Our automation cells stand instruments round a bench, and staff still carry microplates between them by hand. We need a column-mounted plate-handling arm that takes over this work.

1. Carry ANSI/SLAS microplates (127.76 × 85.48 mm), held by either pair of sides, level, up to 500 g.
2. Travel 750 mm vertically, starting no higher than 110 mm above the bench.
3. Serve nests at any radius from 290 to 700 mm, entering instruments in a straight line.
4. Between stations, turn with a plate inside a 430 mm circle, without any end to the rotation.
5. Stand no taller than 1,300 mm and weigh no more than 40 kg.
6. Return to a taught point within 0.2 mm, also at 700 mm.
7. Lift at 750 mm/s and turn at 145 degrees/s.
8. Staff work beside it without a guard and teach it by pushing it by hand. A power cut must neither drop the plate nor let the arm fall.
9. A stop button brings everything to rest within 0.5 s; positions are kept.
10. No grease may reach a plate. Guides must be greasable on the bench.
11. Fit our bench (three M6 threads, equally spaced on a 110 mm circle), our supply box (57 V at 5.3 A, 24 V at 3 A) and a USB host.
12. We need 150 a year at a works cost of EUR 14,000 or less. We are a machining and assembly shop: dedicated tooling may cost EUR 8,000 in all, and two fitters build every unit.

## Design

**What the numbers ask for**

The nests need 410 mm of straight radial stroke from a machine that turns inside a 430 mm circle. At 700 mm, one arc minute of lost motion is already 0.20 mm, the whole repeatability allowance. Hand teaching rules out self-locking drives, and the power-cut rule then asks for balance or a brake on the vertical axis.

**Main choices**

| Question | Chosen | Rejected, and why |
|---|---|---|
| Radial stroke | three folding links, 1:2:1 | A rigid ram needs 410 mm plus about 80 mm of bearing: 490 mm, longer than the circle. Two equal links can fold only until the outer pivot meets the column; they need 185 mm each, and the elbow then sweeps 446 mm. |
| Lift | belt and counterweight | A screw that can be pushed by hand lets about 77 N of arm and plate fall, so it needs a brake. |
| Shoulder, elbow reducer | strain wave, 50:1 | A planetary gear with even 1 arc minute of backlash uses up the 0.2 mm. |
| Drives | one beside each motor, on a bus | Central drives send at least 21 cores through the shoulder for lift, elbow and wrist alone; the slip ring has 18 circuits. |
| Column | extrusion | A box milled or welded from plate costs more work on every unit; a die is paid for once. |

**An arm that folds in front of its column**

The links are 122.5, 245 and 122.5 mm. The first pivot stands 40 mm ahead of the shoulder axis, the wrist 146.7 mm beyond the last pivot, and the grip point 110 mm beyond the wrist. Straight, that would give 786.7 mm, but the elbow works only to 34 degrees short of straight, which gives 702.9 mm, and meets its stop one degree further. Folded to 94.1 degrees it gives 261.7 mm. The folded elbow sweeps a radius of 164 mm, less than the column's back at 180 mm, so the spare length costs no room.

One motor folds all three links. Belts of 60:30, 30:30 and 20:40 teeth keep the wrist on a radial line. At the elbow's peak of 11.3 N m the first belt passes half, 5.65 N m, to its 30-tooth hub: 5.65 / 0.0239 m = 237 N. All three belts are 12 mm wide with steel cords, in grooves cut without tooth play. Each has an idler on an eccentric.

Each pivot is a hollow steel post with two 20 × 32 × 7 bearings, 23.5 mm apart. The first carries at most 14 N m, so 14 / 0.0235 = 600 N per bearing. A shim and ring nut preload the pair.

**Lift without a brake**

The arm rides on a size 20 rail and the weight on a size 15 rail, back to back on the column's web. The weight side, about 7.7 kg, balances the arm and half the payload, leaving 0.25 × 9.81 = 2.5 N either way. The 50 mm belt also covers the 25 mm slot from inside.

About 15.5 kg moves. At the 43.3 N peak, less 2.5 N, it gains 2.6 m/s² and stops from 750 mm/s in about 0.3 s. Polyurethane buffers stand 1 mm beyond the stroke, a pair for the carriage and a pair for the weight at each end, so the belt clamps carry no blow.

**Torque at each axis**

| Axis | Peak / continuous | Continuous load at the motor | Motor rating |
|---|---|---|---|
| Shoulder | 14.5 / 7.3 N m | 7.3 / 50 / 0.7 = 0.21, plus about 0.03 of seal drag | 0.27 N m |
| Elbow | 11.3 / 5.7 N m | 5.7 / 50 / 0.7 = 0.16, plus the same drag | 0.27 N m |
| Lift | 43.3 / 21.7 N | 21.7 × 0.0382 / 4 = 0.207 | 0.22 N m |
| Wrist | 1.22 / 0.61 N m | 0.61 × 18/60 = 0.183 | 0.20 N m |

The 0.7 is an assumed gear efficiency. The peaks ask up to 1.9 times the motors' ratings, for short times only. Both strain wave gears are rated at 16 N m. An 80 × 165 × 22 crossed roller bearing carries the column; the arm and plate at full reach tip it with at most 23 N m.

**Holding a plate with the power off**

A pinion drives two racks on small guides. The pads open from 78 to 130 mm, so both plate widths fit. The 22 N grip is 11 N a finger. Without power, springs and gearhead friction keep about 8.5 N a finger. To hold 4.9 N the pads then need a friction coefficient of 4.9 / (2 × 8.5) = 0.29 at rest, and 0.5 × (9.81 + 2.6) / (2 × 8.5) = 0.37 while the lift brakes a descent; whether the rubber gives that on a plate is to be tested. Each fingertip rocks on a pin, so both its pads press.

**Pieces for 150 a year**

The tooling limit rules out moulds and casting patterns for some ten housings. One extrusion die is the main dedicated tool.

| Pieces | Material | Process, and what it asks |
|---|---|---|
| Column | aluminium 6063-T6 | extruded to one section; rail seats, slot and windows milled |
| Base, turntable, links, bracket, wrist and gripper housings | aluminium 6061-T6 | turned or milled; links hollowed from below, corners to suit the cutter |
| Hubs, pulleys | aluminium 6061-T6 | turned, grooves milled |
| Yoke, top plate | aluminium 7075-T6 | milled; laser cut |
| Lids, tray, panel, rear cover | aluminium 5052-H32 | laser cut; the rear cover folded and rolled |
| Counterweight, hanger, belt clamp | steel S235 | milled, zinc plated |
| Rotor shafts | 42CrMo4 | turned, seats ground |
| Posts, lift shafts, eccentrics | stainless 303 | turned |
| Jaws, ring nuts | brass | milled; turned |
| Carriage cover, cable duct | PA12 | powder printed, no mould |
| Top cap, belt collar | acetal | milled; turned |

Motors, strain wave gears, bearings, guides, belts, slip rings, encoder discs and servo modules are bought. Shoulder and elbow share motor, housing, shaft and gear size. Four axes use the same type of servo module and board.

**Twelve cores from base to wrist**

The bus passes the shoulder slip ring, a flat cable that rolls inside the column, the hollow pivots and the wrist slip ring, which carries no 57 V. The rolling loop's radius is 20.8 mm, 14 times the cable's thickness. Only the plate sensor's lead shows on the arm.

**Building and servicing**

The shoulder's rotor, wave generator and circular spline are built as a cartridge and set into the warmed base. The turntable follows, with the flexspline under it and the lift drive on top. The column comes with rails and guide blocks fitted. Belt, counterweight and carriage go in next, and the links hang one under another while the harness is drawn through. The lift's servo drive comes out through the open back. The arm guide is greased through a plug in the column's front; the weight's guide needs the rear cover off. The jaws' guides are greased with a needle from below, through holes in the gripper's floor.

**Check against the brief**

| Need | Verdict |
|---|---|
| 1. Plates, 500 g | Both widths met, the larger with only 1.2 mm a side when open; grip and level carrying to be tested |
| 2. Height range | Met: 750 mm, grip point 92.5 to 842.5 mm above the bench |
| 3. Radius | Met: 262 to 703 mm, on a straight line |
| 4. Turning circle | Met from about 80 mm of lift upward: 386 mm, endless. Missed below that: the turned-in fingers would meet the base, so the motion program turns them in only above that lift, and goes below it only with them turned out |
| 5. Height, mass | Met: 1,175 mm. The mass budget is 32.4 kg; the pieces add up to about 36 kg, still under 40 kg |
| 6. 0.2 mm | To be tested. The gripper yields an estimated 0.15 mm per newton sideways at full reach |
| 7. Speeds | Met: 750 mm/s asks 750 / 240 × 4 × 60 = 750 rpm of the lift motor, 145 degrees/s asks 145 / 360 × 50 × 60 = 1,208 rpm of the shoulder's; their rated power and torque give about 4,340 and 2,830 rpm. Whether both may be used beside people depends on the contact forces measured under 8 |
| 8. People, power cut | Missed: a moving axis coasts in a power cut. Peak push is 43 N vertically, 14.5 / 0.703 = 21 N sideways at full reach but 55 N at 262 mm, and 41 N radially at 700 mm. The folded elbow, 126 mm from the shoulder axis, pushes with 14.5 / 0.126 = 115 N: a lower shoulder torque for the folded arm has to be set before release. The radial push rises as the arm straightens, to 11.3 / (0.49 × sin 10°) = 133 N at 10° short of straight, so the elbow's stop slot ends at 33°: 11.3 / (0.49 × sin 33°) = 42 N. A blow from the lift adds 15.5 × 0.75² / 2 = 4.4 J; speeds near hands are set from contact forces measured on the first unit. The lift is balanced to within 2.5 N, which its drag has to hold (to be measured), but no axis has a brake: relays have to short the motor windings whenever power or torque is cut. Their place at the four motors, the current they carry and the shock to the gears have to be worked out, then stopping and hold on the plate tested. Teaching by hand isn't shown: seal drag alone is 0.03 × 50 = 1.5 N m, or 1.5 / (0.49 × sin 34°) = 5.5 N at full reach; the gears' drag comes on top and has to be measured |
| 9. Stop | Missed if braking fails, otherwise to be tested. The lift needs about 0.3 s by calculation; torque is removed after 0.4 to 0.6 s and logic stays powered. If braking fails, 0.6 s is too late, and a timer that waits out the 0.3 s leaves 0.2 s, in which the lift would need 15.5 × 0.75 / 0.2 = 58 N, above its peak. A monitor has to cut torque and short the windings as soon as an axis fails to slow; its circuit, and the slowing that it accepts, have to be worked out, and rest by 0.5 s then tested |
| 10. Grease | Greasing on the bench met: both lift guides have nipples. The jaws' small guides have none, and the 6.5 mm slots in the gripper's floor hide the flanks of their 7 mm rails; a 10 mm hole across each slot leaves (10 - 7) / 2 = 1.5 mm beside each flank, so with the jaws open a 1 mm grease needle reaches both. Lip seals and O-rings close both strain wave gears; leakage, from the jaws too, to be tested |
| 11. Interfaces | Met: bench holes, three on a 110 mm circle, and USB, by a type B socket. The supplies' load isn't shown: peak mechanical power is about 96 W of the 300 W supplied, but gear and motor losses add to it, and the 4 A fuse carries only 57 × 4 = 228 W. The current drawn from both supplies has to be worked out |
| 12. Cost, tooling | Not costed. The single die, shared drives and uncast housings serve it; works cost, tooling and the two fitters' hours for 150 a year have to be worked out before release |

The lift motor's continuous margin is only 6 per cent before belt losses, so its temperature in a full working cycle is the first thing to measure.

The model that follows has neither the relays nor the monitor; 1 to 3 hold up its release:

1. Work out the relays and the monitor, then cut the power, and separately the braking, in full motion.
2. Measure blows, then program the speeds near hands and the lower shoulder torque for the folded arm.
3. Work out the current drawn from both supplies, the works cost, the tooling and the fitters' hours.
4. Grease the jaws with a needle, and look for drips.

design.py (build123d, millimetres) builds the pieces and their assembly, and ends with product, the parts list, where each made piece names the folder of its shop programs. Its other words: bodies: what moves as one, the first standing still; joins: how the copies of a body hold; joints: a tree, each at 0 in the pose drawn; stops: copies that meet at the end of a range; couples: gears, screws, belts and cables; springs: their two ends; cables: drawn only; order: each copy with the way it comes from, and how far; show: about six seconds of the product at work; stands: false if it is held, hung or bolted down; mounted: what a wall, door or bench holds; yearly: how many are made in a year; spec: the ratings, loads, sizes and flows of such a product; drives: what moves each axis; tools: tool points with their payload. Part 1 of 5:

FILE: design.py
"""KX-2 750: a four-axis cylindrical robot that carries microplates. In each body's own frame x points along the arm."""
from functools import cache
from math import acos, asin, atan2, cos, degrees, hypot, pi, radians, sin, tan

from build123d import *


STROKE, FOLD, JAW_TRAVEL = 750, 94.1, 26.15
SHOULDER, LIFT, ELBOW, WRIST, GRIP = -25, 623, 37, 150, 85.5
PIVOT_X, LINK, WRIST_X, GRIP_X = 40, 122.5, 146.7, 110  # the links are 1 : 2 : 1
CARRIAGE_LOW = 301
OVERTRAVEL, PAST_REACH, PAST_FOLD = 1, 1, 0.4  # from the ends of the lift's and the elbow's work to their buffers
REACH_FOLD = 34  # the elbow's fold at full reach; a straighter arm would push too hard

# Screws, by thread
PITCH = {2: 0.4, 2.5: 0.45, 3: 0.5, 4: 0.7, 5: 0.8, 6: 1}
CORE = {2: 1.6, 2.5: 2.05, 3: 2.5, 4: 3.3, 5: 4.2, 6: 5}
CLEAR = {2: 2.4, 2.5: 2.9, 3: 3.4, 4: 4.5, 5: 5.5, 6: 6.6}
CAP_HEAD = {2: (3.8, 1.5), 2.5: (4.5, 2), 3: (5.5, 2.5), 4: (7, 3), 5: (8.5, 4), 6: (10, 5)}  # across, key
BUTTON_HEAD = {2.5: (4.7, 1.4, 1.5), 3: (5.7, 1.65, 2), 4: (7.6, 2.2, 2.5), 5: (9.5, 2.75, 3), 6: (10.5, 3.3, 4)}  # across, high, key
COUNTERBORE = {2: 4.3, 2.5: 5.3, 3: 6, 4: 8, 5: 9.5, 6: 11}
COUNTERSINK = 2.24
LEAD_IN, PLAY, BOND, PRESS = 0.5, 0.04, 0.05, 0.02

# Ball bearings: bore, outside, width, inner ring
B6804, B6901 = (20, 32, 7, 23.8), (12, 24, 6, 15.8)
JOURNAL, SEAT, RING_W = B6804[0], B6804[1] - PRESS, B6804[2]  # h6 and N7, where a nut clamps the inner rings
ROTOR_JOURNAL, ROTOR_SEAT = JOURNAL + 0.01, B6804[1] + 0.02  # k5 and H7, where a wave washer loads the outer rings
INNER_SHOULDER, OUTER_SHOULDER = 23.5, 29
PRELOAD, SHIM_T = 0.05, 0.2  # how far a nut draws each inner ring in from its outer ring; the shim that sets it, for 150 N

# O-rings: bore and cord. A gland's depth and width, in cords
SPLINE_RING, COVER_RING, PILOT_RING, GLAND = (45, 1), (63, 1.5), (64, 1), (0.75, 1.4)

# HTD belts: pitch, pitch line over the tips, groove width, groove depth, back, the round at a groove's mouth; a belt's teeth are left off
HTD5, HTD3, GROOVE_FLANK = (5, 0.57, 3.2, 2.2, 1.7, 0.5), (3, 0.38, 1.82, 1.28, 1.2, 0.3), 6
TIGHT_HTD5 = (*HTD5[:2], 3.05, 2.16, *HTD5[4:])  # the root of the arm's grooves has the round of the belt's teeth, and leaves them no play

# Base
BASE_D, MOUNT_T, BASE_TOP = 178, 6, 137
LUG_W, LUG_TIP, LUG_TOP, LUG_CIRCLE = 25, 105, 15.5, 192
PANEL_X, PANEL_T, PANEL_W, PANEL_TOP = -72, 2, 102, 36
POWER_AT, STOP_AT, LAMP_AT, DSUB_AT, USB_AT = (-28, 19), (32, 15), (32, 28), (4, 14), (4, 28)
STOP_BOX_AT, STOP_BOX_TURN, STOP_BOX_W, STOP_BOX_H, STOP_BOX_SCREWS = (296, 175), 15, 72, 56, (58, 58)
BASE_BORE, WINDOW_W, TABLE_CIRCLE = 166, 88, 110
MAIN_BEARING, MAIN_CIRCLES, MAIN_Z = (80, 165, 22, 114), (97, 148), 114  # crossed rollers
DECK_Z, DECK_RELIEF = 98.5, 110
TRAY_D, TRAY_T, TRAY_DROP, TRAY_CIRCLE = 150, 3, 55, 128
TRAY_Z = DECK_Z - TRAY_DROP - TRAY_T
SLIP_D, SLIP_L, SLIP_FLANGE, SLIP_CIRCLE, SLIP_NOSE = 22, 26, 44, 35, (7.8, 16)
SLEEVE_SQUEEZE = 0.3  # a soft sleeve turns each slip ring's rotor and lets it float
RESISTOR, RESISTOR_LUG, RESISTOR_HOLES = (49, 14, 15), (9, 28, 2.5), (39.7, 21.4)  # the braking resistor

# Drive of shoulder and elbow, along z from the circular spline's face toward the motor
GEAR_RATIO, GEAR_D, GEAR_L, GEAR_CIRCLE, GEAR_FLANGE_T = 50, 80, 26.5, 74, 3  # a hollow strain wave gear of size 17
SPLINE_D, SPLINE_T, SPLINE_CIRCLE, CUP_D, WAVE_BORE = 60, 6.5, 54, 43.2, 18
COVER_T, COVER_PILOT = 3, 1.5
FLANGE_D, FLANGE_PILOT, FLANGE_FACE, FLANGE_TOP, CAN_FLANGE = 82, 64, 8, 15.5, 19
CAN_PILOT, FLANGE_RECESS = 66, 12.5  # the motor housing's spigot, which sets its bearing in line with the flange's, and the floor of its seat
STATOR_D, STATOR_BORE, STATOR_Z, ROTOR_BORE, CAN_D, CAN_TOP, LEAD_Z = 50, 33, (15, 28), 24, 58, 41, 30.7
LEAD_WAY = (3.6, 7)  # the hole for the motor's leads: across, deep
MOTOR_BEARINGS, WAVE_WASHER, WASHER_GAP = (6, 32), (31.5, 26.5, 0.8), 0.6
TUBE_D, TUBE_BORE, TUBE_Z, TUBE_PRESS, SHAFT_BORE = 14, 11, (-28, 59.5), 0.04, 15
WAVE_Z, CIRCLIP = (-7.5, -0.5), (17, 22, 1.2, 1.3)  # DIN 471 for a shaft of 18: groove, outside, thickness, the groove's width
WAVE_FLAT = 0.4  # its depth; it backs up the wave generator's press fit
FLANGE_SEAL, COVER_SEAL, SEAL_Z, SEAL_BOSS = (20, 28, 4), (17, 23, 3), (5, -15.5), 28  # lip seals: bore, outside, width; the floors of their seats
CODE_D, CODE_T, CODE_R, CODE_RISE = 34.5, 1.5, 13.5, 2.9  # a magnetic code disc, its tracks' radius, and its face over the board's underside
CODE_BORE, CODE_HUB, CODE_STEP = 18, (4, 4.5), 19  # its hub's wall and height; the shoulder that it stands on
CODE_SCREW, CODE_FLAT = 2.5, 0.2  # its set screw, and the depth of the flat on which that bears

# Boards
BOARD_T, MODULE, STANDOFF = 1.6, (35, 30, 10), 8
DRIVE_BOARD, DRIVE_HOLES = (40, 50), (32, 39)
INTERFACE_BOARD, INTERFACE_HOLES, LOW_SPACER, SHORT_SPACER = (80, 48), (60, 36), 5, 3
ENCODER_D, ENCODER_BORE, ENCODER_HOLES = 49, 20, [(0, 21), (0, -21)]
ENCODER_Z = (CAN_TOP, CAN_TOP + BOARD_T + STANDOFF)
# Their sockets: the middle of the mouth, and the way it faces, in degrees; with no way it faces up
DRIVE_SOCKETS = {"bus in": (0, -25, 3.6, -90), "bus out": (0, 25, 3.6, 90), "motor": (-4, 0, 3.8, 180), "rotor": (15.5, -10, 5.8), "joint": (15.5, 0, 5.8), "extra": (15.5, 10.5, 5.8)}
INTERFACE_SOCKETS = {"power": (-40, 0, 5.3, 180), "bus": (40, 0, 3.6, 0), "usb": (-18.4, 19.5, 5.8), "signals": (2, 19.5, 5.8), "stop": (-19, -19.5, 5.8), "lamp": (-8.6, -19.5, 5.8),
                     "resistor": (19, -17, 8.6)}
GRIPPER_SOCKETS = {"bus": (18.7, 0, 5.8), "motor": (0, 19.5, 5.8), "reader": (-17, 0, 5.8), "sensor": (15.5, -17, 5.8)}
ENCODER_SOCKET = (-22.9, 0, 3.1, 180)

# Turntable and column
TABLE_Z, COLUMN_Z, COLUMN_TOP, HEIGHT = 138, 158, 1165, 1175
FRONT_X, BACK_R, SIDE_R, SIDE_CENTRE, CORNER_R = -40, 180, 94, (-104, -5), 6
WAIST_R, TABLE_CHAMFER, CHAMFER_FLARE, TABLE_EDGE = 55, 6, 5, 1.5
SLOT_W, SLOT_Z, SLOT_R = 25, (266, 1146), 5
GREASE_AT, GREASE_HOLE, GREASE_CAP, GREASE_DISH = (41, 288), 22, 26, (17, 1.5)
REAR_T, REAR_FLANGE, REAR_SCREW_ANGLE, REAR_SCREW_Z = 1.5, 9, 18, (168, 661.5, 1155)
CAP_EDGE, CAP_ROOF, CAP_WALL = 3, 2, 4
COLUMN_WALL, LIP_T, LIP_Y = 2.5, 5, 48
WEB_X, WEB_T, PAD_T, PAD_W = -94, 3.5, 8, 26
SEAT_RIB, PAD_STOCK, END_STOCK = (1.5, 3), 0.5, 1  # milled off the rails' seats and the foot; of the rib a shoulder stays
PORTS, PORT_D = [(x, y) for x in (-70, -138) for y in (69, -69)], 11
PORT_THREAD, PORT_RELIEF = 15, 4  # the upper ports are relieved, so that the top plate's screws stretch over 8
COLUMN_DOWELS = [(WEB_X - 3, y) for y in (80, -80)]
FOOT_WINDOWS, HEAD_WINDOW = [(114, 239, 25.5), (52, 277, 25.5)], (62, 1077, 8.5)  # cut from the web: width, the z where it ends, corner
RISER_AT, CHANNEL_W, CHANNEL_TOP = (-61, -53), 14, 149  # the cables' way through the turntable
DUCT_WALL, DUCT_PLAY, DUCT_Z = 1.2, 0.3, 139  # the duct that lines it, and the underside of its floor
TOP_PLATE_T, TOP_PLATE_X, CAP_SCREWS = 4, -158, [(-62, 0), (-140, 0), (-104, 62), (-104, -62)]
HOLLOW_D, HOLLOW_TOP, HOLLOW_ANGLE = (120, 166), 150, 115  # under the turntable's rim
LIGHT_AT, LIGHT_HOLE, BUSH_SEAT = (-118, 0), (-118, -52), 13

# Lift
LIFT_TEETH, LIFT_BELT_W, PULLEY_X, PULLEY_Z, PULLEY_FLANGE = 48, 50, -90, (193, 1121), 79
STAGE_TEETH, STAGE_Y, LIFT_MOTOR_AT, LIFT_MOTOR, LIFT_MOTOR_CIRCLE = (15, 60), 47, (-152, 182), (40, 68), 32
PULLEY_WAY, MOTOR_TAKE_UP = 18, 1  # a motor goes in with its pulley on, and slides to tension its belt
BLOCK_Y, BLOCK_X, BLOCK_TOP, BLOCK_SCREW_X = (30, 40), (-47.5, -112), 222, (-62, -104)
BLOCK_DOWEL, BLOCK_DOWEL_X = (3, 10), (-53, PULLEY_X)  # two under each block set the drive shaft's bearings in line
# Carriage and counterweight each meet a pair of buffers at the same moment, so the belt carries no blow.
# A pair takes its side's 2.3 J of full speed in 3.9; the least room is 5, under the folded wrist.
BUFFER, BUFFER_AT, KEY = (15, 15), [(-58, 36), (-58, -36)], (4, 40)
WEIGHT_BUFFER_AT, BUFFER_POST, BUFFER_WELL = [(-148, 35), (-148, -47)], 45, (20, 9.5)
IDLER_SHAFT_D, IDLER_SHAFT_L, LOCK_Y, JACK_Y = 15, 104, 38.5, 46.5
ARM_RAIL, ARM_RAIL_Z, ARM_RAIL_HOLES = (20, 17.5), (237, 1080), range(286, 1067, 60)  # HGR20
RAIL_BORE = {2: 2.4, 3: 3.5, 5: 6}  # the holes of MGN7, MGN15 and HGR20, by their screws
ARM_BLOCK, ARM_BLOCK_Z, ARM_BLOCK_HOLES = (44, 30, 77.5), -17, (32, 36)  # HGH20CA
WEIGHT_RAIL, WEIGHT_RAIL_Z, WEIGHT_RAIL_HOLES = (15, 10), (246, 1076), range(256, 1057, 40)  # MGN15
WEIGHT_RAIL_SCREWS = [*WEIGHT_RAIL_HOLES[1::2], WEIGHT_RAIL_HOLES[-1]]
WEIGHT_BLOCK, WEIGHT_LOW, WEIGHT_BLOCK_HOLES = (32, 16, 58), 286, (25, 25)  # MGN15H
WEIGHT_W, WEIGHT_X, WEIGHT_SEAT, HANGER, HANGER_HOLES = (121, 92, 60), (-160, -171, -173), 19.5, (90, 60), (78, 40)
HANGER_RELIEF = (-20, 4)  # from this y outward, and so deep: the hanger passes the lift motor's plug, 7 high on its board, with 3.9 to spare
BELT_CLAMP, BELT_CLAMP_HOLES = (66, 56, 5), (58, 28)
PLATE_W, PLATE_Z, WING_Y, WING_Z, YOKE_X, YOKE_Z = 90, (-63, 98), 30, 24, -43.5, (-4, 88)
YOKE_Y, ACCESS_Z, BLOCK_SEAT, FLANGE_WAY = 37.5, 924, 4.4, (6.5, 2.5)  # with the carriage at ACCESS_Z, its screws stand before holes in the web
YOKE_SCREWS = [(y, z) for y in (YOKE_Y, -YOKE_Y) for z in (4, 40, 82)]
LIFT_DRIVE_AT, CARRIER_T, CARRIER_HOLES = (-54, 290), 2, [(-28, 15), (-28, -15)]
ARM_PORT, ARM_NIPPLE, ARM_ELBOW = (32, 24), (39, -52), (6, 5, 9, 6, 11)  # an elbow's thread, stud, body, height and reach
WEIGHT_PORT, WEIGHT_NIPPLE, WEIGHT_ELBOW = 13, (39, 0), (3, 3, 5.5, 3, 8)
FLAT_CABLE, CABLE_Y, BUSH_AT, CLIP_Z, EAR_Z = (12.5, 1.5), -53, (-40, 700), 655, -25
CLIP_REACH, CLIP_W, CLIP_T, CLIP_HEEL = 13.5, 10, 5, 8.5

# Carriage, from the first pivot
NOSE_R, CARRIAGE_H, CARRIAGE_BACK, CARRIAGE_W, CARRIAGE_CORNER = 46, 114, -78, 125, 8
LEDGE_X, LEDGE_T, BUTTON_Z, BUTTON_D = -28, 4, 61, 14
NECK_W, NECK_Z = 22, (-17, 81)
SHELL_T, COVER_SCREWS = 2.5, [(-69, 53), (-69, -53), (-42, 48), (-42, -48)]
BACK_T, BACK_W, BACK_H, RIB_Y, RIB_X, RIB_H = 18, 52, 80, (32, 41), -32, 36
NECK_SCREWS, NECK_DOWELS, NECK_WINDOW = [(0, 14), (0, 36), (0, 58)], [(0, 25), (0, 47)], (72, 15, 9)
STOP_R, STOP_ANGLE, STOP_SLEEVE, STOP_GROOVE, STOP_PIN = 54, 227, (7, 5), (8, 4), (4, 12)  # the elbow's stop

# Links, from each one's underside
LINK_H, LINK_GAP, END_R, ROOT_R, BULGE, FLANK, LINK_EDGE = 37.5, 1.5, 38, 58, (81, 38, 30), 3, 1
LINK_STEP = LINK_H + LINK_GAP
LID_T, LID_RIM, LID_PLAY, FLOOR_PLAY, LID_BACK = 2, 1.5, 0.3, 0.15, 52  # the lids are laser-cut, the floors milled
LINK_WALL, CUTTER_R, SKIN_Z, BOSS_Z, DECK_UNDER, DECK_BACK, FLOOR_T = 3.5, 4.2, 34.5, 31.5, 26, 55, 5
CHANNEL_Z, WAY_W, WAY_X = 29.5, 12, (-48, -32)  # the cables' way over each post
ARM_TEETH, IDLER_TEETH, TEETH_Z, BELT_Z = ((60, 30), (30, 30), (20, 40)), 20, (12, 25), (12.5, 24.5)
IDLERS, ECCENTRIC, IDLER_BORE, IDLER_Z, BACK_IDLER_D = ((82, 42), (75, 14), (34, 17)), 2.5, 12, (11.5, 25.5), 40
ECCENTRIC_HEAD, KEY_AT, KEY_SOCKET = (17, 5), (-4.8, 0), (3, 3.5)
DRIVE_TRIM, POST_TRIM = 6.5, (5.2, 8.5)  # wide holes for M4 screws, by which the belts' standing pulleys are timed
PLUG_HOLE, PLUG_FLANGE, PLUG_T, PLUG_WALL = 25, 29, 1.2, 2  # under the inner link's idler
POST_BORE, POST_FLANGE, POST_CIRCLE, POST_PILOT, POST_FLAT, POST_BEARINGS = 13, 37, 29, 18, 9, (14.5, -9)
HUB_D, HUB_PILOT, HUB_CIRCLE, HUB_DOWEL, NUT_D, NUT_T, NUT_PITCH, NUT_PINS = 58, 38, 48, (0, 24), 29, 4.5, 1, 24.6
COLLAR_BORE, COLLAR_D, COLLAR_T, COLLAR_PRESS = 56, 59, 2, 0.06  # the large hub's belt guide
FIXED_FLANGE, FIXED_BORE, FIXED_WEB = 99, 83, 6

# Wrist housing, from the last pivot and its underside
WRIST_W, WRIST_H, TAIL_H, TAIL_BLEND, HEAD_BLEND, CONE_Z, CONE_TOP_R = 58, 57.5, 18.5, 95, 20, 13, 29.2
NOTCH_R, NOTCH_ANGLE, NOTCH_X = 40, 8, 32
GUARD_H, GUARD_R, GUARD_WALL, WRIST_MOTOR_X, DRUM_GAP = 15, 13, 2, 45, 3
WRIST_ROOF, WRIST_ROOM_X, WRIST_DRIVE_X, TOWER_D, SPINDLE_BEARINGS = 54.5, 50, 95, 38, (1.5, 14)
WRIST_TEETH, WRIST_BELT_Z, WRIST_MOTOR, WRIST_MOTOR_CIRCLE, WRIST_PULLEY_WAY = (18, 60), -6.5, (46, 23), 35, 20
RETAINER_BORE, RETAINER_T = 30.2, 2
SPINDLE_NECK, SPINDLE_CIRCLE, SPINDLE_BORE = 36, 27, 14
CAPSULE, CAPSULE_HOLES, CAPSULE_NOSE = (12.4, 20, 24), [(9, 0), (-9, 0)], (5, 8)
CAPSULE_PLATE_T = 3  # the slip ring's screws end inside it, clear of the spindle and its code disc

# Gripper, from the top of its drum
DRUM_H, DRUM_CHAMFER, BUMP, SCAN_WINDOW, SCAN_Z = 48, 1.5, (-36, 7, 5), (12, 7), -23
FINGER_X, FINGER_W, FINGER_Z, TIP_Z, BAR_W = (-18, 132), 8, (-55, -50), (-58, -49), 12
ROCKER_L, PAD, PAD_PITCH, SENSOR, SENSOR_X = 44, (8, 7, 1.5), 34, (13, 24, 6), 30
ENTRY_ANGLE, ENTRY_Z, ENTRY_D, ENTRY_BOW = 38, -40, 3.2, 6  # where the sensor's lead goes into the drum, and how far it stands off
ROCKER_WEB, ROCKER_GAP, ROCKER_PIN, TONGUE_T = 2.5, 0.5, (2, 8), 3
DRUM_WALL, DRUM_ROOF, DRUM_FLOOR, GRIP_DECK = 2.5, 4, 2.5, (-33, -30)
DRUM_SCREWS = [(x, y) for x in (28.5, -28.5) for y in (15, -15)]
JAW_X, JAW_RAIL, JAW_BLOCK, JAW_BLOCK_HOLES, JAW_RAIL_HOLES = 14, (7, 4.8, 58), (17, 8, 30.8), (12, 13), (-22.5, -7.5, 7.5, 22.5)  # MGN7H
JAW_T, JAW_L, JAW_REACH, TAB, TAB_HOLES = 3, 20, 52, (5.5, 14), (4, -4)
NEEDLE_WAY = (10, 12)  # the holes for a grease needle under the jaws' rails: across, and how far from the rail's middle
GEAR_MODULE, PINION_TEETH, RACK_GAPS, BACKLASH, GRIP_SHAFT = 0.5, 18, 21, 0.05, 3
GRIP_MOTOR, GRIP_MOTOR_HOLES, GRIP_BOARD_HOLES, SCANNER_HOLES = (26, 20), [(0, 9), (0, -9)], [(-9, 26.5), (9, -26.5)], [(-31.5, 5), (-31.5, -5)]
SPRING_X, SPRING_Z, SPRING_D, SPRING_WIRE, SPRING_ANCHOR, SPRING_EAR = 3.5, -37, 3.4, 0.4, -32, 19.5


# Sketches and features

def ring_of(count, circle, first=0, centre=(0, 0)):
    return [polar(circle / 2, first + 360 * k / count, centre) for k in range(count)]


def polar(r, angle, centre=(0, 0)):
    return centre[0] + r * cos(radians(angle)), centre[1] + r * sin(radians(angle))


def grid_of(size, centre=(0, 0)):
    return [(centre[0] + i * size[0] / 2, centre[1] + j * size[1] / 2) for i in (1, -1) for j in (1, -1)]


def meet(a, ra, b, rb):
    """The point at ra from a and rb from b, to the right of the line from a to b."""
    apart = hypot(b[0] - a[0], b[1] - a[1])
    return polar(ra, degrees(atan2(b[1] - a[1], b[0] - a[0]) - acos((ra * ra + apart * apart - rb * rb) / (2 * ra * apart))), a)


def disc(d, at=(0, 0)):
    with BuildSketch() as sketch, Locations(at):
        Circle(d / 2)
    return sketch.sketch


def oblong(w, h, at=(0, 0), r=0):
    with BuildSketch() as sketch, Locations(at):
        RectangleRounded(w, h, r) if r else Rectangle(w, h)
    return sketch.sketch


def span(x0, x1, y0, y1, r=0):
    return oblong(abs(x1 - x0), abs(y1 - y0), ((x0 + x1) / 2, (y0 + y1) / 2), r)


def polygon(*corners):
    turning = sum(a[0] * b[1] - a[1] * b[0] for a, b in zip(corners, corners[1:] + corners[:1]))
    return Sketch([Face(Wire.make_polygon(corners if turning > 0 else corners[::-1]))])


def hexagon(flats):
    return polygon(*ring_of(6, flats / cos(pi / 6)))


def hull(*circles):
    """The band round circles (x, y, r), given anticlockwise; one with a negative r presses it in."""
    pairs = list(zip(circles, circles[1:] + circles[:1]))
    leaves = [degrees(atan2(b[1] - a[1], b[0] - a[0]) - acos((a[2] - b[2]) / hypot(b[0] - a[0], b[1] - a[1]))) for a, b in pairs]
    edges = []
    for k, (a, b) in enumerate(pairs):
        wrap = (leaves[k] - leaves[k - 1]) % 360 - 360 * (a[2] < 0)
        edges.append(Edge.make_three_point_arc(*(polar(a[2], leaves[k - 1] + wrap * t, a) for t in (0, 0.5, 1))))
        edges.append(Edge.make_line(polar(a[2], leaves[k], a), polar(b[2], leaves[k], b)))
    return Sketch([Face(Wire(edges))])


def flatted(d, play=0):
    """A motor shaft with its flat, or the bore that takes it."""
    return disc(d + play) - span((d + play) / 2 - 0.5, d, -d, d)


def slot(a, b, w):
    return hull((*a, w / 2), (*b, w / 2))


def arc_slot(r, start, end, w):
    """A slot round the origin, between two angles."""
    with BuildSketch() as sketch:
        SlotArc(Edge.make_three_point_arc(*(polar(r, angle) for angle in (start, (start + end) / 2, end))), w)
    return sketch.sketch


def blended(shape, r, where=lambda corner: True):
    """The outline with its sharp corners rounded."""
    face = shape.faces().sort_by(SortBy.AREA)[-1]

    def sharp(corner):
        ways = [edge.tangent_at(end) for edge in face.edges() for end in (0, 1) if (edge.position_at(end) - Vector(corner)).length < 1e-4]
        return len(ways) == 2 and ways[0].cross(ways[1]).length > 0.02

    return Sketch([face.fillet_2d(r, [corner for corner in face.vertices() if sharp(corner) and where(corner)])])


def swept(shape, r):
    """The outline as a cutter of radius r leaves it: from inside (a pocket), or with -r from outside."""
    wire = shape.faces().sort_by(SortBy.AREA)[-1].outer_wire()
    face = Face(wire.offset_2d(-r).offset_2d(r))
    return Sketch([face if face.normal_at().Z > 0 else -face])


def pad(shape, z0, z1, on=Plane.XY, mode=Mode.ADD):
    extrude(on.offset(min(z0, z1)) * shape, amount=abs(z1 - z0), dir=on.z_dir, mode=mode)


def pocket(shape, z0, z1, on=Plane.XY):
    pad(shape, z0, z1, on, Mode.SUBTRACT)


def half_section(*corners):
    """Corners (diameter, z) or (diameter, z, chamfer), as a face beside the z axis."""
    points, places = [], [Vector(c[0] / 2, 0, c[1]) for c in corners]
    for k, corner in enumerate(corners):
        here, beside = places[k], (places[k - 1], places[(k + 1) % len(places)])
        points += [here + (other - here).normalized() * corner[2] for other in beside] if len(corner) > 2 else [here]
    return Face(Wire.make_polygon(points))


def turned(*corners, mode=Mode.ADD):
    revolve(half_section(*corners), Axis.Z, mode=mode)


def spots(points, z, under=False, on=Plane.XY):
    """Places for holes or screws that go in at z, from above or from under."""
    return [on.location * Pos(x, y, z) * Rot(180 if under else 0, 0, 0) for x, y in points]


def holes(steps, points, z, under=False, on=Plane.XY):
    """Holes whose wall runs through steps (diameter, depth)."""
    tool = Solid.revolve(half_section((0, 0), *((d, -depth) for d, depth in steps), (0, -steps[-1][1])), 360, Axis.Z)
    add([place * tool for place in spots(points, z, under, on)], mode=Mode.SUBTRACT)


def drilled(d, depth):
    return [(d, 0), (d, depth)]


def tapped(m, depth):
    return [(m, 0), (m, depth), (CORE[m], depth), (CORE[m], depth + 2 * PITCH[m])]


def countersunk(m, depth):
    return [(COUNTERSINK * m, 0), (CLEAR[m], (COUNTERSINK * m - CLEAR[m]) / 2), (CLEAR[m], depth)]


def counterbored(m, seat, depth):
    return [(COUNTERBORE[m], 0), (COUNTERBORE[m], seat), (CLEAR[m], seat), (CLEAR[m], depth)]


def reamed(d, depth):
    return [(d, 0), (d, depth), (round(d) - 0.2, depth), (round(d) - 0.2, depth + 0.8)]


def bored(d, depth, lead_in=LEAD_IN):
    return [(d + 2 * lead_in, 0), (d, lead_in), (d, depth)]


def tip_r(teeth, belt):
    return teeth * belt[0] / (2 * pi) - belt[1]


def groove_side(teeth, belt, offset=0):
    """Half an HTD groove that lies along x, or a cutter's path beside it: the root's middle, both ends of the flank, and the middle and end of the mouth's round."""
    tip, root_r, mouth_r = tip_r(teeth, belt), belt[2] / 2, belt[5]
    root = tip - belt[3] + root_r, 0
    half = GROOVE_FLANK + degrees(asin((root_r + mouth_r - root[0] * sin(radians(GROOVE_FLANK))) / (tip - mouth_r)))
    mouth, inward = polar(tip - mouth_r, half), GROOVE_FLANK - 90
    return [polar(root_r - offset, angle, root) for angle in (180, inward + 180)] + [polar(mouth_r + offset, angle, mouth) for angle in (inward, (inward + half) / 2, half)]


def grooves(teeth, belt, z0, z1, first=0):
    """A timing pulley's grooves: a round root, flanks that open, and a round into each land."""
    tip, (bottom, *left) = tip_r(teeth, belt), groove_side(teeth, belt)
    right, pitch = [(x, -y) for x, y in left], 360 / teeth
    tooth = [Edge.make_three_point_arc(*right[:0:-1]), Edge.make_line(right[1], right[0]), Edge.make_three_point_arc(right[0], bottom, left[0]), Edge.make_line(*left[:2]),
             Edge.make_three_point_arc(*left[1:]), Edge.make_three_point_arc(left[3], polar(tip, pitch / 2), Vector(right[3]).rotate(Axis.Z, pitch))]
    rim = Wire([edge.rotate(Axis.Z, first + k * pitch) for k in range(teeth) for edge in tooth])
    pocket(Sketch([Face(Wire.make_circle(tip + 1), [rim])]), z0, z1)


def gland(ring):
    """The outside, inside and depth of an O-ring's gland."""
    bore, cord = ring
    return bore + (1 + GLAND[1]) * cord, bore + (1 - GLAND[1]) * cord, GLAND[0] * cord


FRONT = Plane.YZ  # sketches in y, z; heights along x
FLANKS = Plane.XZ  # sketches in x, z; heights along -y
AXIS = [(0, 0)]


# Base

LUG_HOLES = ring_of(3, LUG_CIRCLE)
TABLE_HOLES = ring_of(3, TABLE_CIRCLE, 60)
INNER_HOLES, OUTER_HOLES = ring_of(10, MAIN_CIRCLES[0], 27), ring_of(10, MAIN_CIRCLES[1])
GEAR_HOLES, SPLINE_HOLES, MOTOR_HOLES = ring_of(8, GEAR_CIRCLE, 22.5), ring_of(8, SPLINE_CIRCLE, 22.5), ring_of(6, GEAR_CIRCLE, 30)
TRAY_HOLES, SLIP_HOLES = ring_of(4, TRAY_CIRCLE, 45), ring_of(3, SLIP_CIRCLE, 60)
PANEL_HOLES = grid_of((WINDOW_W + 7, 17), (0, (MOUNT_T + PANEL_TOP) / 2))
DSUB_HOLES = [(12.5, 0), (-12.5, 0)]  # D-sub shell size E
POST_SEATS, USB_HOLES = ([(y + u, z) for u, _ in DSUB_HOLES] for y, z in (DSUB_AT, USB_AT))
BASE_DRIVE_AT, INTERFACE_AT = (47, -3), (0, 47)
RESISTOR_SCREWS = grid_of(RESISTOR_HOLES)[::3]  # it lies on the tray, over the interface board


def foot_outline():
    lugs = [slot((0, 0), polar(LUG_TIP - LUG_W / 2, angle), LUG_W) for angle in (0, 120, 240)]
    return swept(disc(BASE_D) + lugs, -6.5)


def behind_panel():
    return span(-BASE_D, PANEL_X, -PANEL_W * 0.6, PANEL_W * 0.6)


def make_mount_plate():
    with BuildPart() as plate:
        pad(foot_outline() - behind_panel(), 0, MOUNT_T)
        holes(drilled(5, MOUNT_T), LUG_HOLES, MOUNT_T)
        holes(countersunk(6, MOUNT_T), TABLE_HOLES, MOUNT_T)  # for the bench's three ISO 10642 M6 screws
    return plate.part


def make_base_housing():
    """Main bearing and gear flange are light press fits in it (ISO 286 N6, bored to gauge), so that the shoulder's gear runs true; their screws hold them."""
    seat, relief, pilot, (ring, _, deep) = MAIN_BEARING[1] - PRESS, MAIN_BEARING[3] + 6, FLANGE_PILOT - PRESS, gland(PILOT_RING)
    with BuildPart() as base:
        turned((BASE_BORE, MOUNT_T, 1), (BASE_D, MOUNT_T), (BASE_D, BASE_TOP, LEAD_IN), (seat, BASE_TOP, 1), (seat, MAIN_Z), (relief, MAIN_Z),
               (relief, DECK_RELIEF), (pilot, DECK_RELIEF), (pilot, DECK_Z + deep, 0.3), (ring, DECK_Z + deep), (ring, DECK_Z), (BASE_BORE, DECK_Z))
        pad(foot_outline() - disc(BASE_D - 4), MOUNT_T, LUG_TOP)
        pocket(behind_panel() + span(PANEL_X - 1, PANEL_X + 20, -WINDOW_W / 2, WINDOW_W / 2), MOUNT_T, PANEL_TOP)
        holes(drilled(CLEAR[5], LUG_TOP - MOUNT_T), LUG_HOLES, MOUNT_T, under=True)
        holes(drilled(CLEAR[5], MAIN_Z - DECK_Z), OUTER_HOLES, MAIN_Z)
        holes(drilled(4, DECK_RELIEF - DECK_Z), MOTOR_HOLES, DECK_RELIEF)
        holes(drilled(4, MAIN_Z - DECK_Z), TRAY_HOLES, MAIN_Z)
        holes(drilled(3, 12), PANEL_HOLES, PANEL_X, under=True, on=FRONT)
    return base.part


def make_connector_panel():
    with BuildPart() as panel:
        face = span(-PANEL_W / 2, PANEL_W / 2, MOUNT_T + 0.5, PANEL_TOP - 0.5, 2)
        sockets = [disc(16.2, POWER_AT), disc(8.2, STOP_AT), disc(5, LAMP_AT), oblong(19.6, 10.6, DSUB_AT, 1), oblong(12.6, 11.4, USB_AT, 1)]
        pad(face - sockets, PANEL_X - PANEL_T, PANEL_X, FRONT)
        holes(drilled(CLEAR[3], PANEL_T), PANEL_HOLES + USB_HOLES, PANEL_X, on=FRONT)
        holes(drilled(3, PANEL_T), POST_SEATS, PANEL_X, on=FRONT)
    return panel.part


def make_board_tray():
    with BuildPart() as tray:
        pad(disc(TRAY_D) - [disc(TUBE_D), oblong(60, 22, (0, -48), 6)], 0, TRAY_T)
        holes(drilled(CLEAR[4], TRAY_T), TRAY_HOLES, TRAY_T)
        holes(drilled(3, TRAY_T), SLIP_HOLES + [(INTERFACE_AT[0] + x, INTERFACE_AT[1] + y) for x, y in RESISTOR_SCREWS], TRAY_T)
        holes(drilled(2.5, TRAY_T), grid_of(DRIVE_HOLES, BASE_DRIVE_AT) + grid_of(INTERFACE_HOLES, INTERFACE_AT), TRAY_T)
    return tray.part


# Drive of shoulder and elbow. Two lip seals on the rotor shaft, O-rings in the joints and threadlocker in the through threads keep each gear's grease in.

def make_gear_cover():
    face, back, (outside, inside, deep) = -GEAR_L, -GEAR_L - COVER_T, gland(COVER_RING)
    (track, seat, width), floor = COVER_SEAL, SEAL_Z[1]
    with BuildPart() as cover:
        turned((TUBE_BORE, back - COVER_PILOT, 1), (SPLINE_D - PLAY, back - COVER_PILOT, LEAD_IN), (SPLINE_D - PLAY, back), (GEAR_D - PLAY, back, 0.3),
               (GEAR_D - PLAY, face, 0.3), (SPLINE_D + PRESS, face), (SPLINE_D + PRESS, face + 0.8, 0.3), (SEAL_BOSS, face + 0.8), (SEAL_BOSS, floor + width, LEAD_IN),
               (seat, floor + width, 0.3), (seat, floor), (track + 2, floor), (track + 2, face + 8),
               (TUBE_D - TUBE_PRESS, face + 8, LEAD_IN), (TUBE_D - TUBE_PRESS, TUBE_Z[0]), (TUBE_BORE, TUBE_Z[0]))
        pocket(disc(outside) - disc(inside), face - deep, face)
        holes(drilled(CLEAR[3], COVER_T), GEAR_HOLES, face)
    return cover.part


def make_gear_flange():
    recess, rim, seat, (ring, _, deep) = FLANGE_RECESS, -COVER_PILOT, FLANGE_SEAL[1], gland(SPLINE_RING)
    with BuildPart() as flange:
        turned((seat - 2, SEAL_Z[0]), (seat, SEAL_Z[0]), (seat, deep, 0.3), (ring, deep), (ring, 0),
               (SPLINE_D - PRESS, 0), (SPLINE_D - PRESS, rim, 0.3), (FLANGE_PILOT, rim, LEAD_IN), (FLANGE_PILOT, FLANGE_FACE),
               (FLANGE_D, FLANGE_FACE, LEAD_IN), (FLANGE_D, FLANGE_TOP, LEAD_IN), (CAN_PILOT, FLANGE_TOP, LEAD_IN), (CAN_PILOT, recess),
               (ROTOR_SEAT, recess, LEAD_IN), (ROTOR_SEAT, MOTOR_BEARINGS[0]), (seat - 2, MOTOR_BEARINGS[0]))
        holes(counterbored(3, 3.5, recess), SPLINE_HOLES, recess)
        holes(drilled(CLEAR[4], FLANGE_TOP - FLANGE_FACE), MOTOR_HOLES, FLANGE_TOP)
    return flange.part


def make_motor_housing():
    nose, seat = FLANGE_RECESS + 0.2, MOTOR_BEARINGS[1]
    lip = seat + RING_W + WASHER_GAP
    with BuildPart() as can:
        turned((STATOR_D + BOND, nose, LEAD_IN), (CAN_PILOT - PLAY, nose, LEAD_IN), (CAN_PILOT - PLAY, FLANGE_TOP), (FLANGE_D, FLANGE_TOP, LEAD_IN),
               (FLANGE_D, CAN_FLANGE, LEAD_IN), (CAN_D, CAN_FLANGE), (CAN_D, CAN_TOP, 1), (OUTER_SHOULDER, CAN_TOP), (OUTER_SHOULDER, lip),
               (ROTOR_SEAT, lip), (ROTOR_SEAT, seat, LEAD_IN), (STATOR_D - 4, seat), (STATOR_D - 4, STATOR_Z[1]), (STATOR_D + BOND, STATOR_Z[1]))
        holes(drilled(CLEAR[4], CAN_FLANGE - FLANGE_TOP), MOTOR_HOLES, CAN_FLANGE)
        holes(drilled(2.5, CAN_TOP - seat), ENCODER_HOLES, CAN_TOP)
        holes(drilled(*LEAD_WAY), [(0, LEAD_Z)], -CAN_D / 2, under=True, on=FRONT)  # the motor's leads
    return can.part


def code_flat(d, z):
    """The flat for the set screw of a code disc that stands at z, on a round of d."""
    pocket(span(d / 2 - CODE_FLAT, d, -d, d), z + CODE_T, z + CODE_T + 2 * CODE_HUB[1])


# The rotor shaft's ground rounds, each a diameter and its two ends: the cover seal's track, the wave generator's seat, the flange seal's track, which the bearing passes freely, and the journals
ROTOR_NOSE, ROTOR_COLLAR = SEAL_Z[1] - 1.5, WAVE_Z[0] - CIRCLIP[3] - 1.5
ROTOR_ROUNDS = [(COVER_SEAL[0], ROTOR_NOSE, ROTOR_COLLAR), (WAVE_BORE + PRESS, ROTOR_COLLAR, WAVE_Z[1]), (FLANGE_SEAL[0] - PLAY, WAVE_Z[1], SEAL_Z[0]),
                (ROTOR_JOURNAL, SEAL_Z[0], MOTOR_BEARINGS[0] + RING_W), (ROTOR_JOURNAL, MOTOR_BEARINGS[1], CAN_TOP - 0.5)]


def rotor_blank(stock=0):
    nose, wave, track, near, (far, magnets, step) = [(d + stock, *ends) for d, *ends in ROTOR_ROUNDS]
    seat = CAN_TOP + CODE_RISE
    end, relieved = seat + CODE_T + CODE_HUB[1], [(near[0], track[1], 0.3)] if stock else [(*track[:2], 0.3), track[::2], near[:2]]
    with BuildPart() as blank:
        turned((SHAFT_BORE, ROTOR_NOSE), (*nose[:2], LEAD_IN), nose[::2], (*wave[:2], 0.3), wave[::2], *relieved, near[::2],
               (ROTOR_BORE - BOND, near[2], LEAD_IN), (ROTOR_BORE - BOND, magnets, LEAD_IN), (far, magnets),
               (far, step, 0.3), (CODE_STEP, step), (CODE_STEP, seat), (CODE_BORE - PLAY, seat), (CODE_BORE - PLAY, end, 0.3), (SHAFT_BORE, end))
        pocket(span(WAVE_BORE / 2 - WAVE_FLAT - PLAY / 2, JOURNAL, -JOURNAL, JOURNAL), ROTOR_COLLAR, WAVE_Z[1])
        code_flat(CODE_BORE - PLAY, seat)
    return blank.part


def make_rotor_shaft():
    with BuildPart() as shaft:
        add(rotor_blank())
        pocket(disc(JOURNAL) - disc(CIRCLIP[0]), WAVE_Z[0] - CIRCLIP[3], WAVE_Z[0])
    return shaft.part


def make_cable_tube():
    with BuildPart() as tube:
        turned((TUBE_BORE, TUBE_Z[0]), (TUBE_D, TUBE_Z[0], 0.3), (TUBE_D, TUBE_Z[1], 0.3), (TUBE_BORE, TUBE_Z[1]))
        code_flat(TUBE_D, ENCODER_Z[1] + CODE_RISE)
    return tube.part


# Boards

def make_drive_board():
    with BuildPart() as board:
        pad(oblong(*DRIVE_BOARD, r=2), 0, BOARD_T)
        holes(drilled(2.7, BOARD_T), grid_of(DRIVE_HOLES), BOARD_T)
    return board.part


def make_interface_board():
    with BuildPart() as board:
        pad(oblong(*INTERFACE_BOARD, r=2), 0, BOARD_T)
        holes(drilled(2.7, BOARD_T), grid_of(INTERFACE_HOLES), BOARD_T)
    return board.part


def make_encoder_board():
    with BuildPart() as board:
        pad(disc(ENCODER_D) - disc(ENCODER_BORE), 0, BOARD_T)
        holes(drilled(2.7, BOARD_T), ENCODER_HOLES, BOARD_T)
    return board.part


def make_gripper_board():
    with BuildPart() as board:
        pad(blended(disc(64) & span(-20, 23, -40, 40), 2) - disc(GRIP_MOTOR[0] + 2), 0, BOARD_T)
        holes(drilled(2.7, BOARD_T), GRIP_BOARD_HOLES, BOARD_T)
    return board.part


# Turntable and column

LIFT_R = tip_r(LIFT_TEETH, HTD5)
BELT_FRONT, BELT_BACK = PULLEY_X + LIFT_R, PULLEY_X - LIFT_R  # the belt's toothed side, on each run
BLOCK_HOLES, BLOCK_DOWELS = ([(x, side * sum(BLOCK_Y) / 2) for x in places for side in (1, -1)] for places in (BLOCK_SCREW_X, BLOCK_DOWEL_X))
LIFT_MOTOR_HOLES = ring_of(4, LIFT_MOTOR_CIRCLE, 45, LIFT_MOTOR_AT)
CLIP_Y = CABLE_Y + CLIP_REACH
POST_TOP = COLUMN_Z + BUFFER_POST  # where the counterweight's lower buffers stand
WEIGHT_PADS = (POST_TOP + BUFFER[1] + OVERTRAVEL - WEIGHT_LOW, COLUMN_TOP - BUFFER[1] - OVERTRAVEL - STROKE - WEIGHT_LOW)  # the floors of its wells
WEIGHT_Z = (WEIGHT_PADS[0] - BUFFER_WELL[1], WEIGHT_PADS[1] + BUFFER_WELL[1])
CARRIER = Plane(origin=(WEB_X - WEB_T, *LIFT_DRIVE_AT), x_dir=(0, -1, 0), z_dir=(-1, 0, 0))


def column_outline(inset=0, corner=None):
    sides = [disc(2 * (SIDE_R - inset), (SIDE_CENTRE[0], side * SIDE_CENTRE[1])) for side in (1, -1)]
    shape = sides[0] & sides[1] & disc(2 * (BACK_R - inset)) & span(-2 * BACK_R, FRONT_X - inset, -BACK_R, BACK_R)
    return blended(shape, corner or CORNER_R - inset)


def rear_corner():
    """The centre of the column's rear corner, and the directions in which its round meets the back and the side."""
    centre = meet((0, 0), BACK_R - CORNER_R, SIDE_CENTRE, SIDE_R - CORNER_R)
    return centre, degrees(atan2(centre[1], centre[0])), degrees(atan2(centre[1] - SIDE_CENTRE[1], centre[0] - SIDE_CENTRE[0]))


def rear_section(flange=REAR_FLANGE, proud=0):
    centre, back, side = rear_corner()

    def skin(inset):
        bend = [polar(CORNER_R - inset, angle, centre) for angle in (back, (back + side) / 2, side)]
        end = polar(flange, side - 90, bend[2])
        other = [(x, -y) for x, y in (*bend, end)]
        return [Edge.make_three_point_arc(bend[0], (inset - BACK_R, 0), other[0]), Edge.make_three_point_arc(*bend), Edge.make_three_point_arc(*other[:3]),
                Edge.make_line(bend[2], end), Edge.make_line(*other[2:])], (end, other[3])

    (outer, outer_ends), (inner, inner_ends) = skin(-proud), skin(REAR_T)
    face = Face(Wire(outer + inner + [Edge.make_line(a, b) for a, b in zip(outer_ends, inner_ends)]))
    return Sketch([face if face.normal_at().Z > 0 else -face])


def rear_screw_planes():
    return [Plane(origin=(0, 0, 0), x_dir=(*polar(1, 270 + side * REAR_SCREW_ANGLE), 0), z_dir=(*polar(1, 180 + side * REAR_SCREW_ANGLE), 0)) for side in (1, -1)]


def chamfer_outline():
    """The line of the chamfer under the overhang: it follows the column's back and runs out beside the drum."""
    start = polar(SIDE_R, 90 + CHAMFER_FLARE, SIDE_CENTRE)
    end = polar(220, CHAMFER_FLARE, start)
    back = (column_outline(corner=TABLE_CHAMFER + 2) & span(-2 * BACK_R, start[0], -BACK_R, BACK_R))
    return back + polygon(start, (start[0], -start[1]), (end[0], -end[1]), end)


def turntable_outline():
    x, y = meet((0, 0), BASE_D / 2 + WAIST_R, SIDE_CENTRE, SIDE_R + WAIST_R)
    waists = [polygon((0, 0), (x, side * y), (SIDE_CENTRE[0], side * SIDE_CENTRE[1])) - disc(2 * WAIST_R, (x, side * y)) for side in (1, -1)]
    return disc(BASE_D) + [column_outline(), *waists]


def edge_outline():
    """The line of the chamfer on top: it goes round the drum and runs out before the column."""
    return hull((0, 0, BASE_D / 2), (SIDE_CENTRE[0], 0, SIDE_R + 2))

def make_turntable():
    ring_z = MAIN_Z + MAIN_BEARING[2]
    with BuildPart() as rim:
        pad(edge_outline(), TABLE_Z, COLUMN_Z)
        chamfer(rim.edges().group_by(Axis.Z)[-1], TABLE_EDGE)
    with BuildPart() as table:
        pad(chamfer_outline(), TABLE_Z, COLUMN_Z)
        chamfer(table.edges().group_by(Axis.Z)[0].filter_by(lambda edge: edge.center().X < BASE_D / 2), TABLE_CHAMFER)
        pad(turntable_outline(), TABLE_Z, COLUMN_Z, mode=Mode.INTERSECT)
        add(rim.part, mode=Mode.INTERSECT)
        pad(disc(MAIN_BEARING[3] - 4), ring_z, TABLE_Z)
        holes(bored(SPLINE_D, 6), AXIS, ring_z, under=True)
        pocket(slot((0, 0), RISER_AT, CHANNEL_W), ring_z, CHANNEL_TOP)
        pocket(disc(CHANNEL_W, RISER_AT), CHANNEL_TOP, COLUMN_Z)
        pocket(span(-58, -122, -BLOCK_Y[0] + 0.5, BLOCK_Y[0] - 0.5, 7), PULLEY_Z[0] - PULLEY_FLANGE / 2 - 3, COLUMN_Z)  # room for the drive pulley
        pocket(span(-126, -166, -39, 29, 7), COLUMN_Z - 14, COLUMN_Z)  # lightens the overhang
        sector = polygon((0, 0), *(polar(BASE_D, HOLLOW_ANGLE * k / 2) for k in range(-2, 3)))
        pocket(blended((disc(HOLLOW_D[1]) - disc(HOLLOW_D[0])) & sector, 10.5), TABLE_Z, HOLLOW_TOP)
        holes(tapped(3, 8), GEAR_HOLES, ring_z, under=True)
        holes(tapped(5, 11), INNER_HOLES, ring_z, under=True)
        holes(counterbored(6, 8, COLUMN_Z - TABLE_Z), PORTS, TABLE_Z, under=True)
        holes(counterbored(5, 8, COLUMN_Z - TABLE_Z), BLOCK_HOLES, TABLE_Z, under=True)
        holes(reamed(4 - PRESS, 8), COLUMN_DOWELS, COLUMN_Z)
        holes(reamed(BLOCK_DOWEL[0] - PRESS, BLOCK_DOWEL[1] / 2), BLOCK_DOWELS, COLUMN_Z)
        holes(tapped(4, 9.5), WEIGHT_BUFFER_AT[1:], COLUMN_Z)
    return table.part


def make_cable_duct():
    """It lies along x in the turntable's groove and carries the bus over the main bearing's standing ring. Its foot is shut in between the turning ring and the groove's roof."""
    ring_z, riser, wide = MAIN_Z + MAIN_BEARING[2], (hypot(*RISER_AT), 0), CHANNEL_W - 2 * DUCT_PLAY
    outline = slot((0, 0), riser, wide) - disc(SPLINE_D + 2 * DUCT_PLAY)
    with BuildPart() as duct:
        pad(outline, DUCT_Z, CHANNEL_TOP - DUCT_PLAY)
        pad(outline & disc(MAIN_BEARING[3] - 4), ring_z, DUCT_Z)
        pocket(slot((0, 0), riser, wide - 2 * DUCT_WALL), DUCT_Z + DUCT_WALL, CHANNEL_TOP)
    return duct.part


@cache
def column_section():
    """As extruded."""
    room = column_outline(COLUMN_WALL)
    lips = span(-2 * BACK_R, -150, -BACK_R, BACK_R) - column_outline(REAR_T + LIP_T, 3)
    web = [span(WEB_X - WEB_T, WEB_X, -SIDE_R, SIDE_R), span(WEB_X - PAD_T - PAD_STOCK, WEB_X, -PAD_W / 2, PAD_W / 2),
           span(WEB_X, WEB_X + SEAT_RIB[0], -ARM_RAIL[0] / 2, ARM_RAIL[0] / 2 + SEAT_RIB[1])]
    ports = [shape for x, y in PORTS for shape in (disc(PORT_D, (x, y)), span(x - 2, x + 2, y, 1.4 * y))]
    knots = [oblong(9, 16, (x, y * 1.04)) for x, y in COLUMN_DOWELS]
    mouths = [disc(CORE[6], (x, y)) + span(x - 1.25, x + 1.25, y, 0.85 * y) for x, y in PORTS]
    section = column_outline() - (room - [lips, *web, *ports, *knots])
    return section - [rear_section(REAR_FLANGE + 0.5, 2), span(-2 * BACK_R, -160, -LIP_Y, LIP_Y), *mouths]


def make_column():
    back = WEB_X - PAD_T
    with BuildPart() as column:
        pad(column_section(), COLUMN_Z, COLUMN_TOP)
        pocket(span(-SLOT_W / 2, SLOT_W / 2, *SLOT_Z, SLOT_R) + disc(GREASE_HOLE, GREASE_AT), FRONT_X - COLUMN_WALL, FRONT_X, FRONT)
        pocket(span(WEB_X, WEB_X + SEAT_RIB[0], -ARM_RAIL[0] / 2, ARM_RAIL[0] / 2), COLUMN_Z, COLUMN_TOP)  # the arm's rail is pushed against the shoulder
        pocket(span(back - PAD_STOCK, back, -PAD_W / 2, PAD_W / 2), COLUMN_Z, COLUMN_TOP)
        for (width, edge, corner), end in (*((window, COLUMN_Z - 40) for window in FOOT_WINDOWS), (HEAD_WINDOW, COLUMN_TOP + 40)):
            pocket(span(-width / 2, width / 2, edge, end, corner), back, WEB_X + SEAT_RIB[0], FRONT)
        holes(drilled(5, PAD_T), [(0, z) for z in ARM_RAIL_HOLES], WEB_X, on=FRONT)
        holes(drilled(3, PAD_T), [(0, z) for z in WEIGHT_RAIL_SCREWS], WEB_X, on=FRONT)
        holes(drilled(8, WEB_T), [(y, PULLEY_Z[1]) for y in (LOCK_Y, -LOCK_Y)], WEB_X, on=FRONT)  # oversize, for the belt's take-up
        holes(drilled(CLEAR[3], WEB_T), [(CLIP_Y, CLIP_Z)], WEB_X, on=FRONT)
        holes(drilled(3, WEB_T), CARRIER_HOLES, 0, on=CARRIER)
        holes(drilled(BUSH_SEAT, WEB_T), [BUSH_AT], WEB_X, on=FRONT)  # the cable comes through to its rolling loop
        holes(drilled(10, WEB_T), [(y, ACCESS_Z + z) for y, z in [*YOKE_SCREWS, (CLIP_Y, EAR_Z)]], WEB_X, on=FRONT)  # for the screws of yoke and cable clamp
        holes(drilled(6, PORT_THREAD), PORTS, COLUMN_Z, under=True)
        holes(drilled(CLEAR[6], PORT_RELIEF) + [(6, PORT_RELIEF), (6, PORT_THREAD)], PORTS, COLUMN_TOP)
        holes(drilled(4.02, 9), COLUMN_DOWELS, COLUMN_Z, under=True)
        for plane in rear_screw_planes():
            holes(drilled(3, LIP_T + 1), [(0, z) for z in REAR_SCREW_Z], BACK_R - REAR_T + 0.5, on=plane)
    return column.part


def make_rear_cover():
    with BuildPart() as cover:
        pad(rear_section(), COLUMN_Z + 0.5, COLUMN_TOP - 0.5)
        for plane in rear_screw_planes():
            holes(drilled(CLEAR[3], REAR_T + 1), [(0, z) for z in REAR_SCREW_Z], BACK_R + 0.5, on=plane)
    return cover.part


def make_top_plate():
    with BuildPart() as plate:
        pad(blended(column_outline(CAP_WALL + 1, 4) & span(TOP_PLATE_X, 0, -SIDE_R, SIDE_R), 4) - disc(BUSH_SEAT, LIGHT_HOLE), 0, TOP_PLATE_T)
        holes(drilled(CLEAR[6], TOP_PLATE_T), PORTS, TOP_PLATE_T)
        holes(drilled(CLEAR[4], TOP_PLATE_T), [(PULLEY_X, y) for y in (JACK_Y, -JACK_Y)], TOP_PLATE_T)
        holes(drilled(4, TOP_PLATE_T), BUFFER_AT + WEIGHT_BUFFER_AT, TOP_PLATE_T)
        holes(drilled(3, TOP_PLATE_T), CAP_SCREWS, TOP_PLATE_T)
    return plate.part


def make_top_cap():
    high = HEIGHT - COLUMN_TOP
    with BuildPart() as cap:
        pad(column_outline(), 0, high)
        fillet(cap.edges().group_by(Axis.Z)[-1], CAP_EDGE)
        pocket(column_outline(CAP_WALL, CUTTER_R), 0, high - CAP_ROOF)
        pad(Sketch() + [disc(10, at) for at in CAP_SCREWS], TOP_PLATE_T, high - CAP_ROOF)
        holes(countersunk(3, high), CAP_SCREWS, high)
    return cap.part


# Lift

def foot_block(outline, side):
    """A bearing block of the drive pulley, on the side y > 0 or y < 0."""
    inner, thick = -side * BLOCK_Y[0], BLOCK_Y[1] - BLOCK_Y[0]
    pad(outline, inner, -side * BLOCK_Y[1], FLANKS)
    holes(bored(B6901[1] - PRESS, 7) + [(20, 7), (20, thick)], [(PULLEY_X, PULLEY_Z[0])], inner, side < 0, FLANKS)
    holes(tapped(5, 10), [at for at in BLOCK_HOLES if at[1] * side > 0], COLUMN_Z, under=True)
    holes(bored(BLOCK_DOWEL[0] + 0.02, BLOCK_DOWEL[1] / 2 + 1), [at for at in BLOCK_DOWELS if at[1] * side > 0], COLUMN_Z, under=True)
    holes(tapped(4, 7.5), [at for at in BUFFER_AT if at[1] * side > 0], BLOCK_TOP)


def make_bearing_block():
    with BuildPart() as block:
        foot_block(blended(span(*BLOCK_X, COLUMN_Z, BLOCK_TOP), 3, lambda corner: corner.Y > COLUMN_Z), -1)
    return block.part


def make_drive_carrier():
    top, (wide, high) = CARRIER_T + MODULE[2], DRIVE_BOARD
    with BuildPart() as carrier:
        pad(span(CARRIER_HOLES[0][0] - 5, wide / 2, -high / 2, high / 2, 2), 0, CARRIER_T)
        pad(Sketch() + [disc(6, at) for at in grid_of(DRIVE_HOLES)], CARRIER_T, top)
        holes(tapped(2.5, 6), grid_of(DRIVE_HOLES), top)
        holes(drilled(CLEAR[3], CARRIER_T), CARRIER_HOLES, CARRIER_T)
    return carrier.part
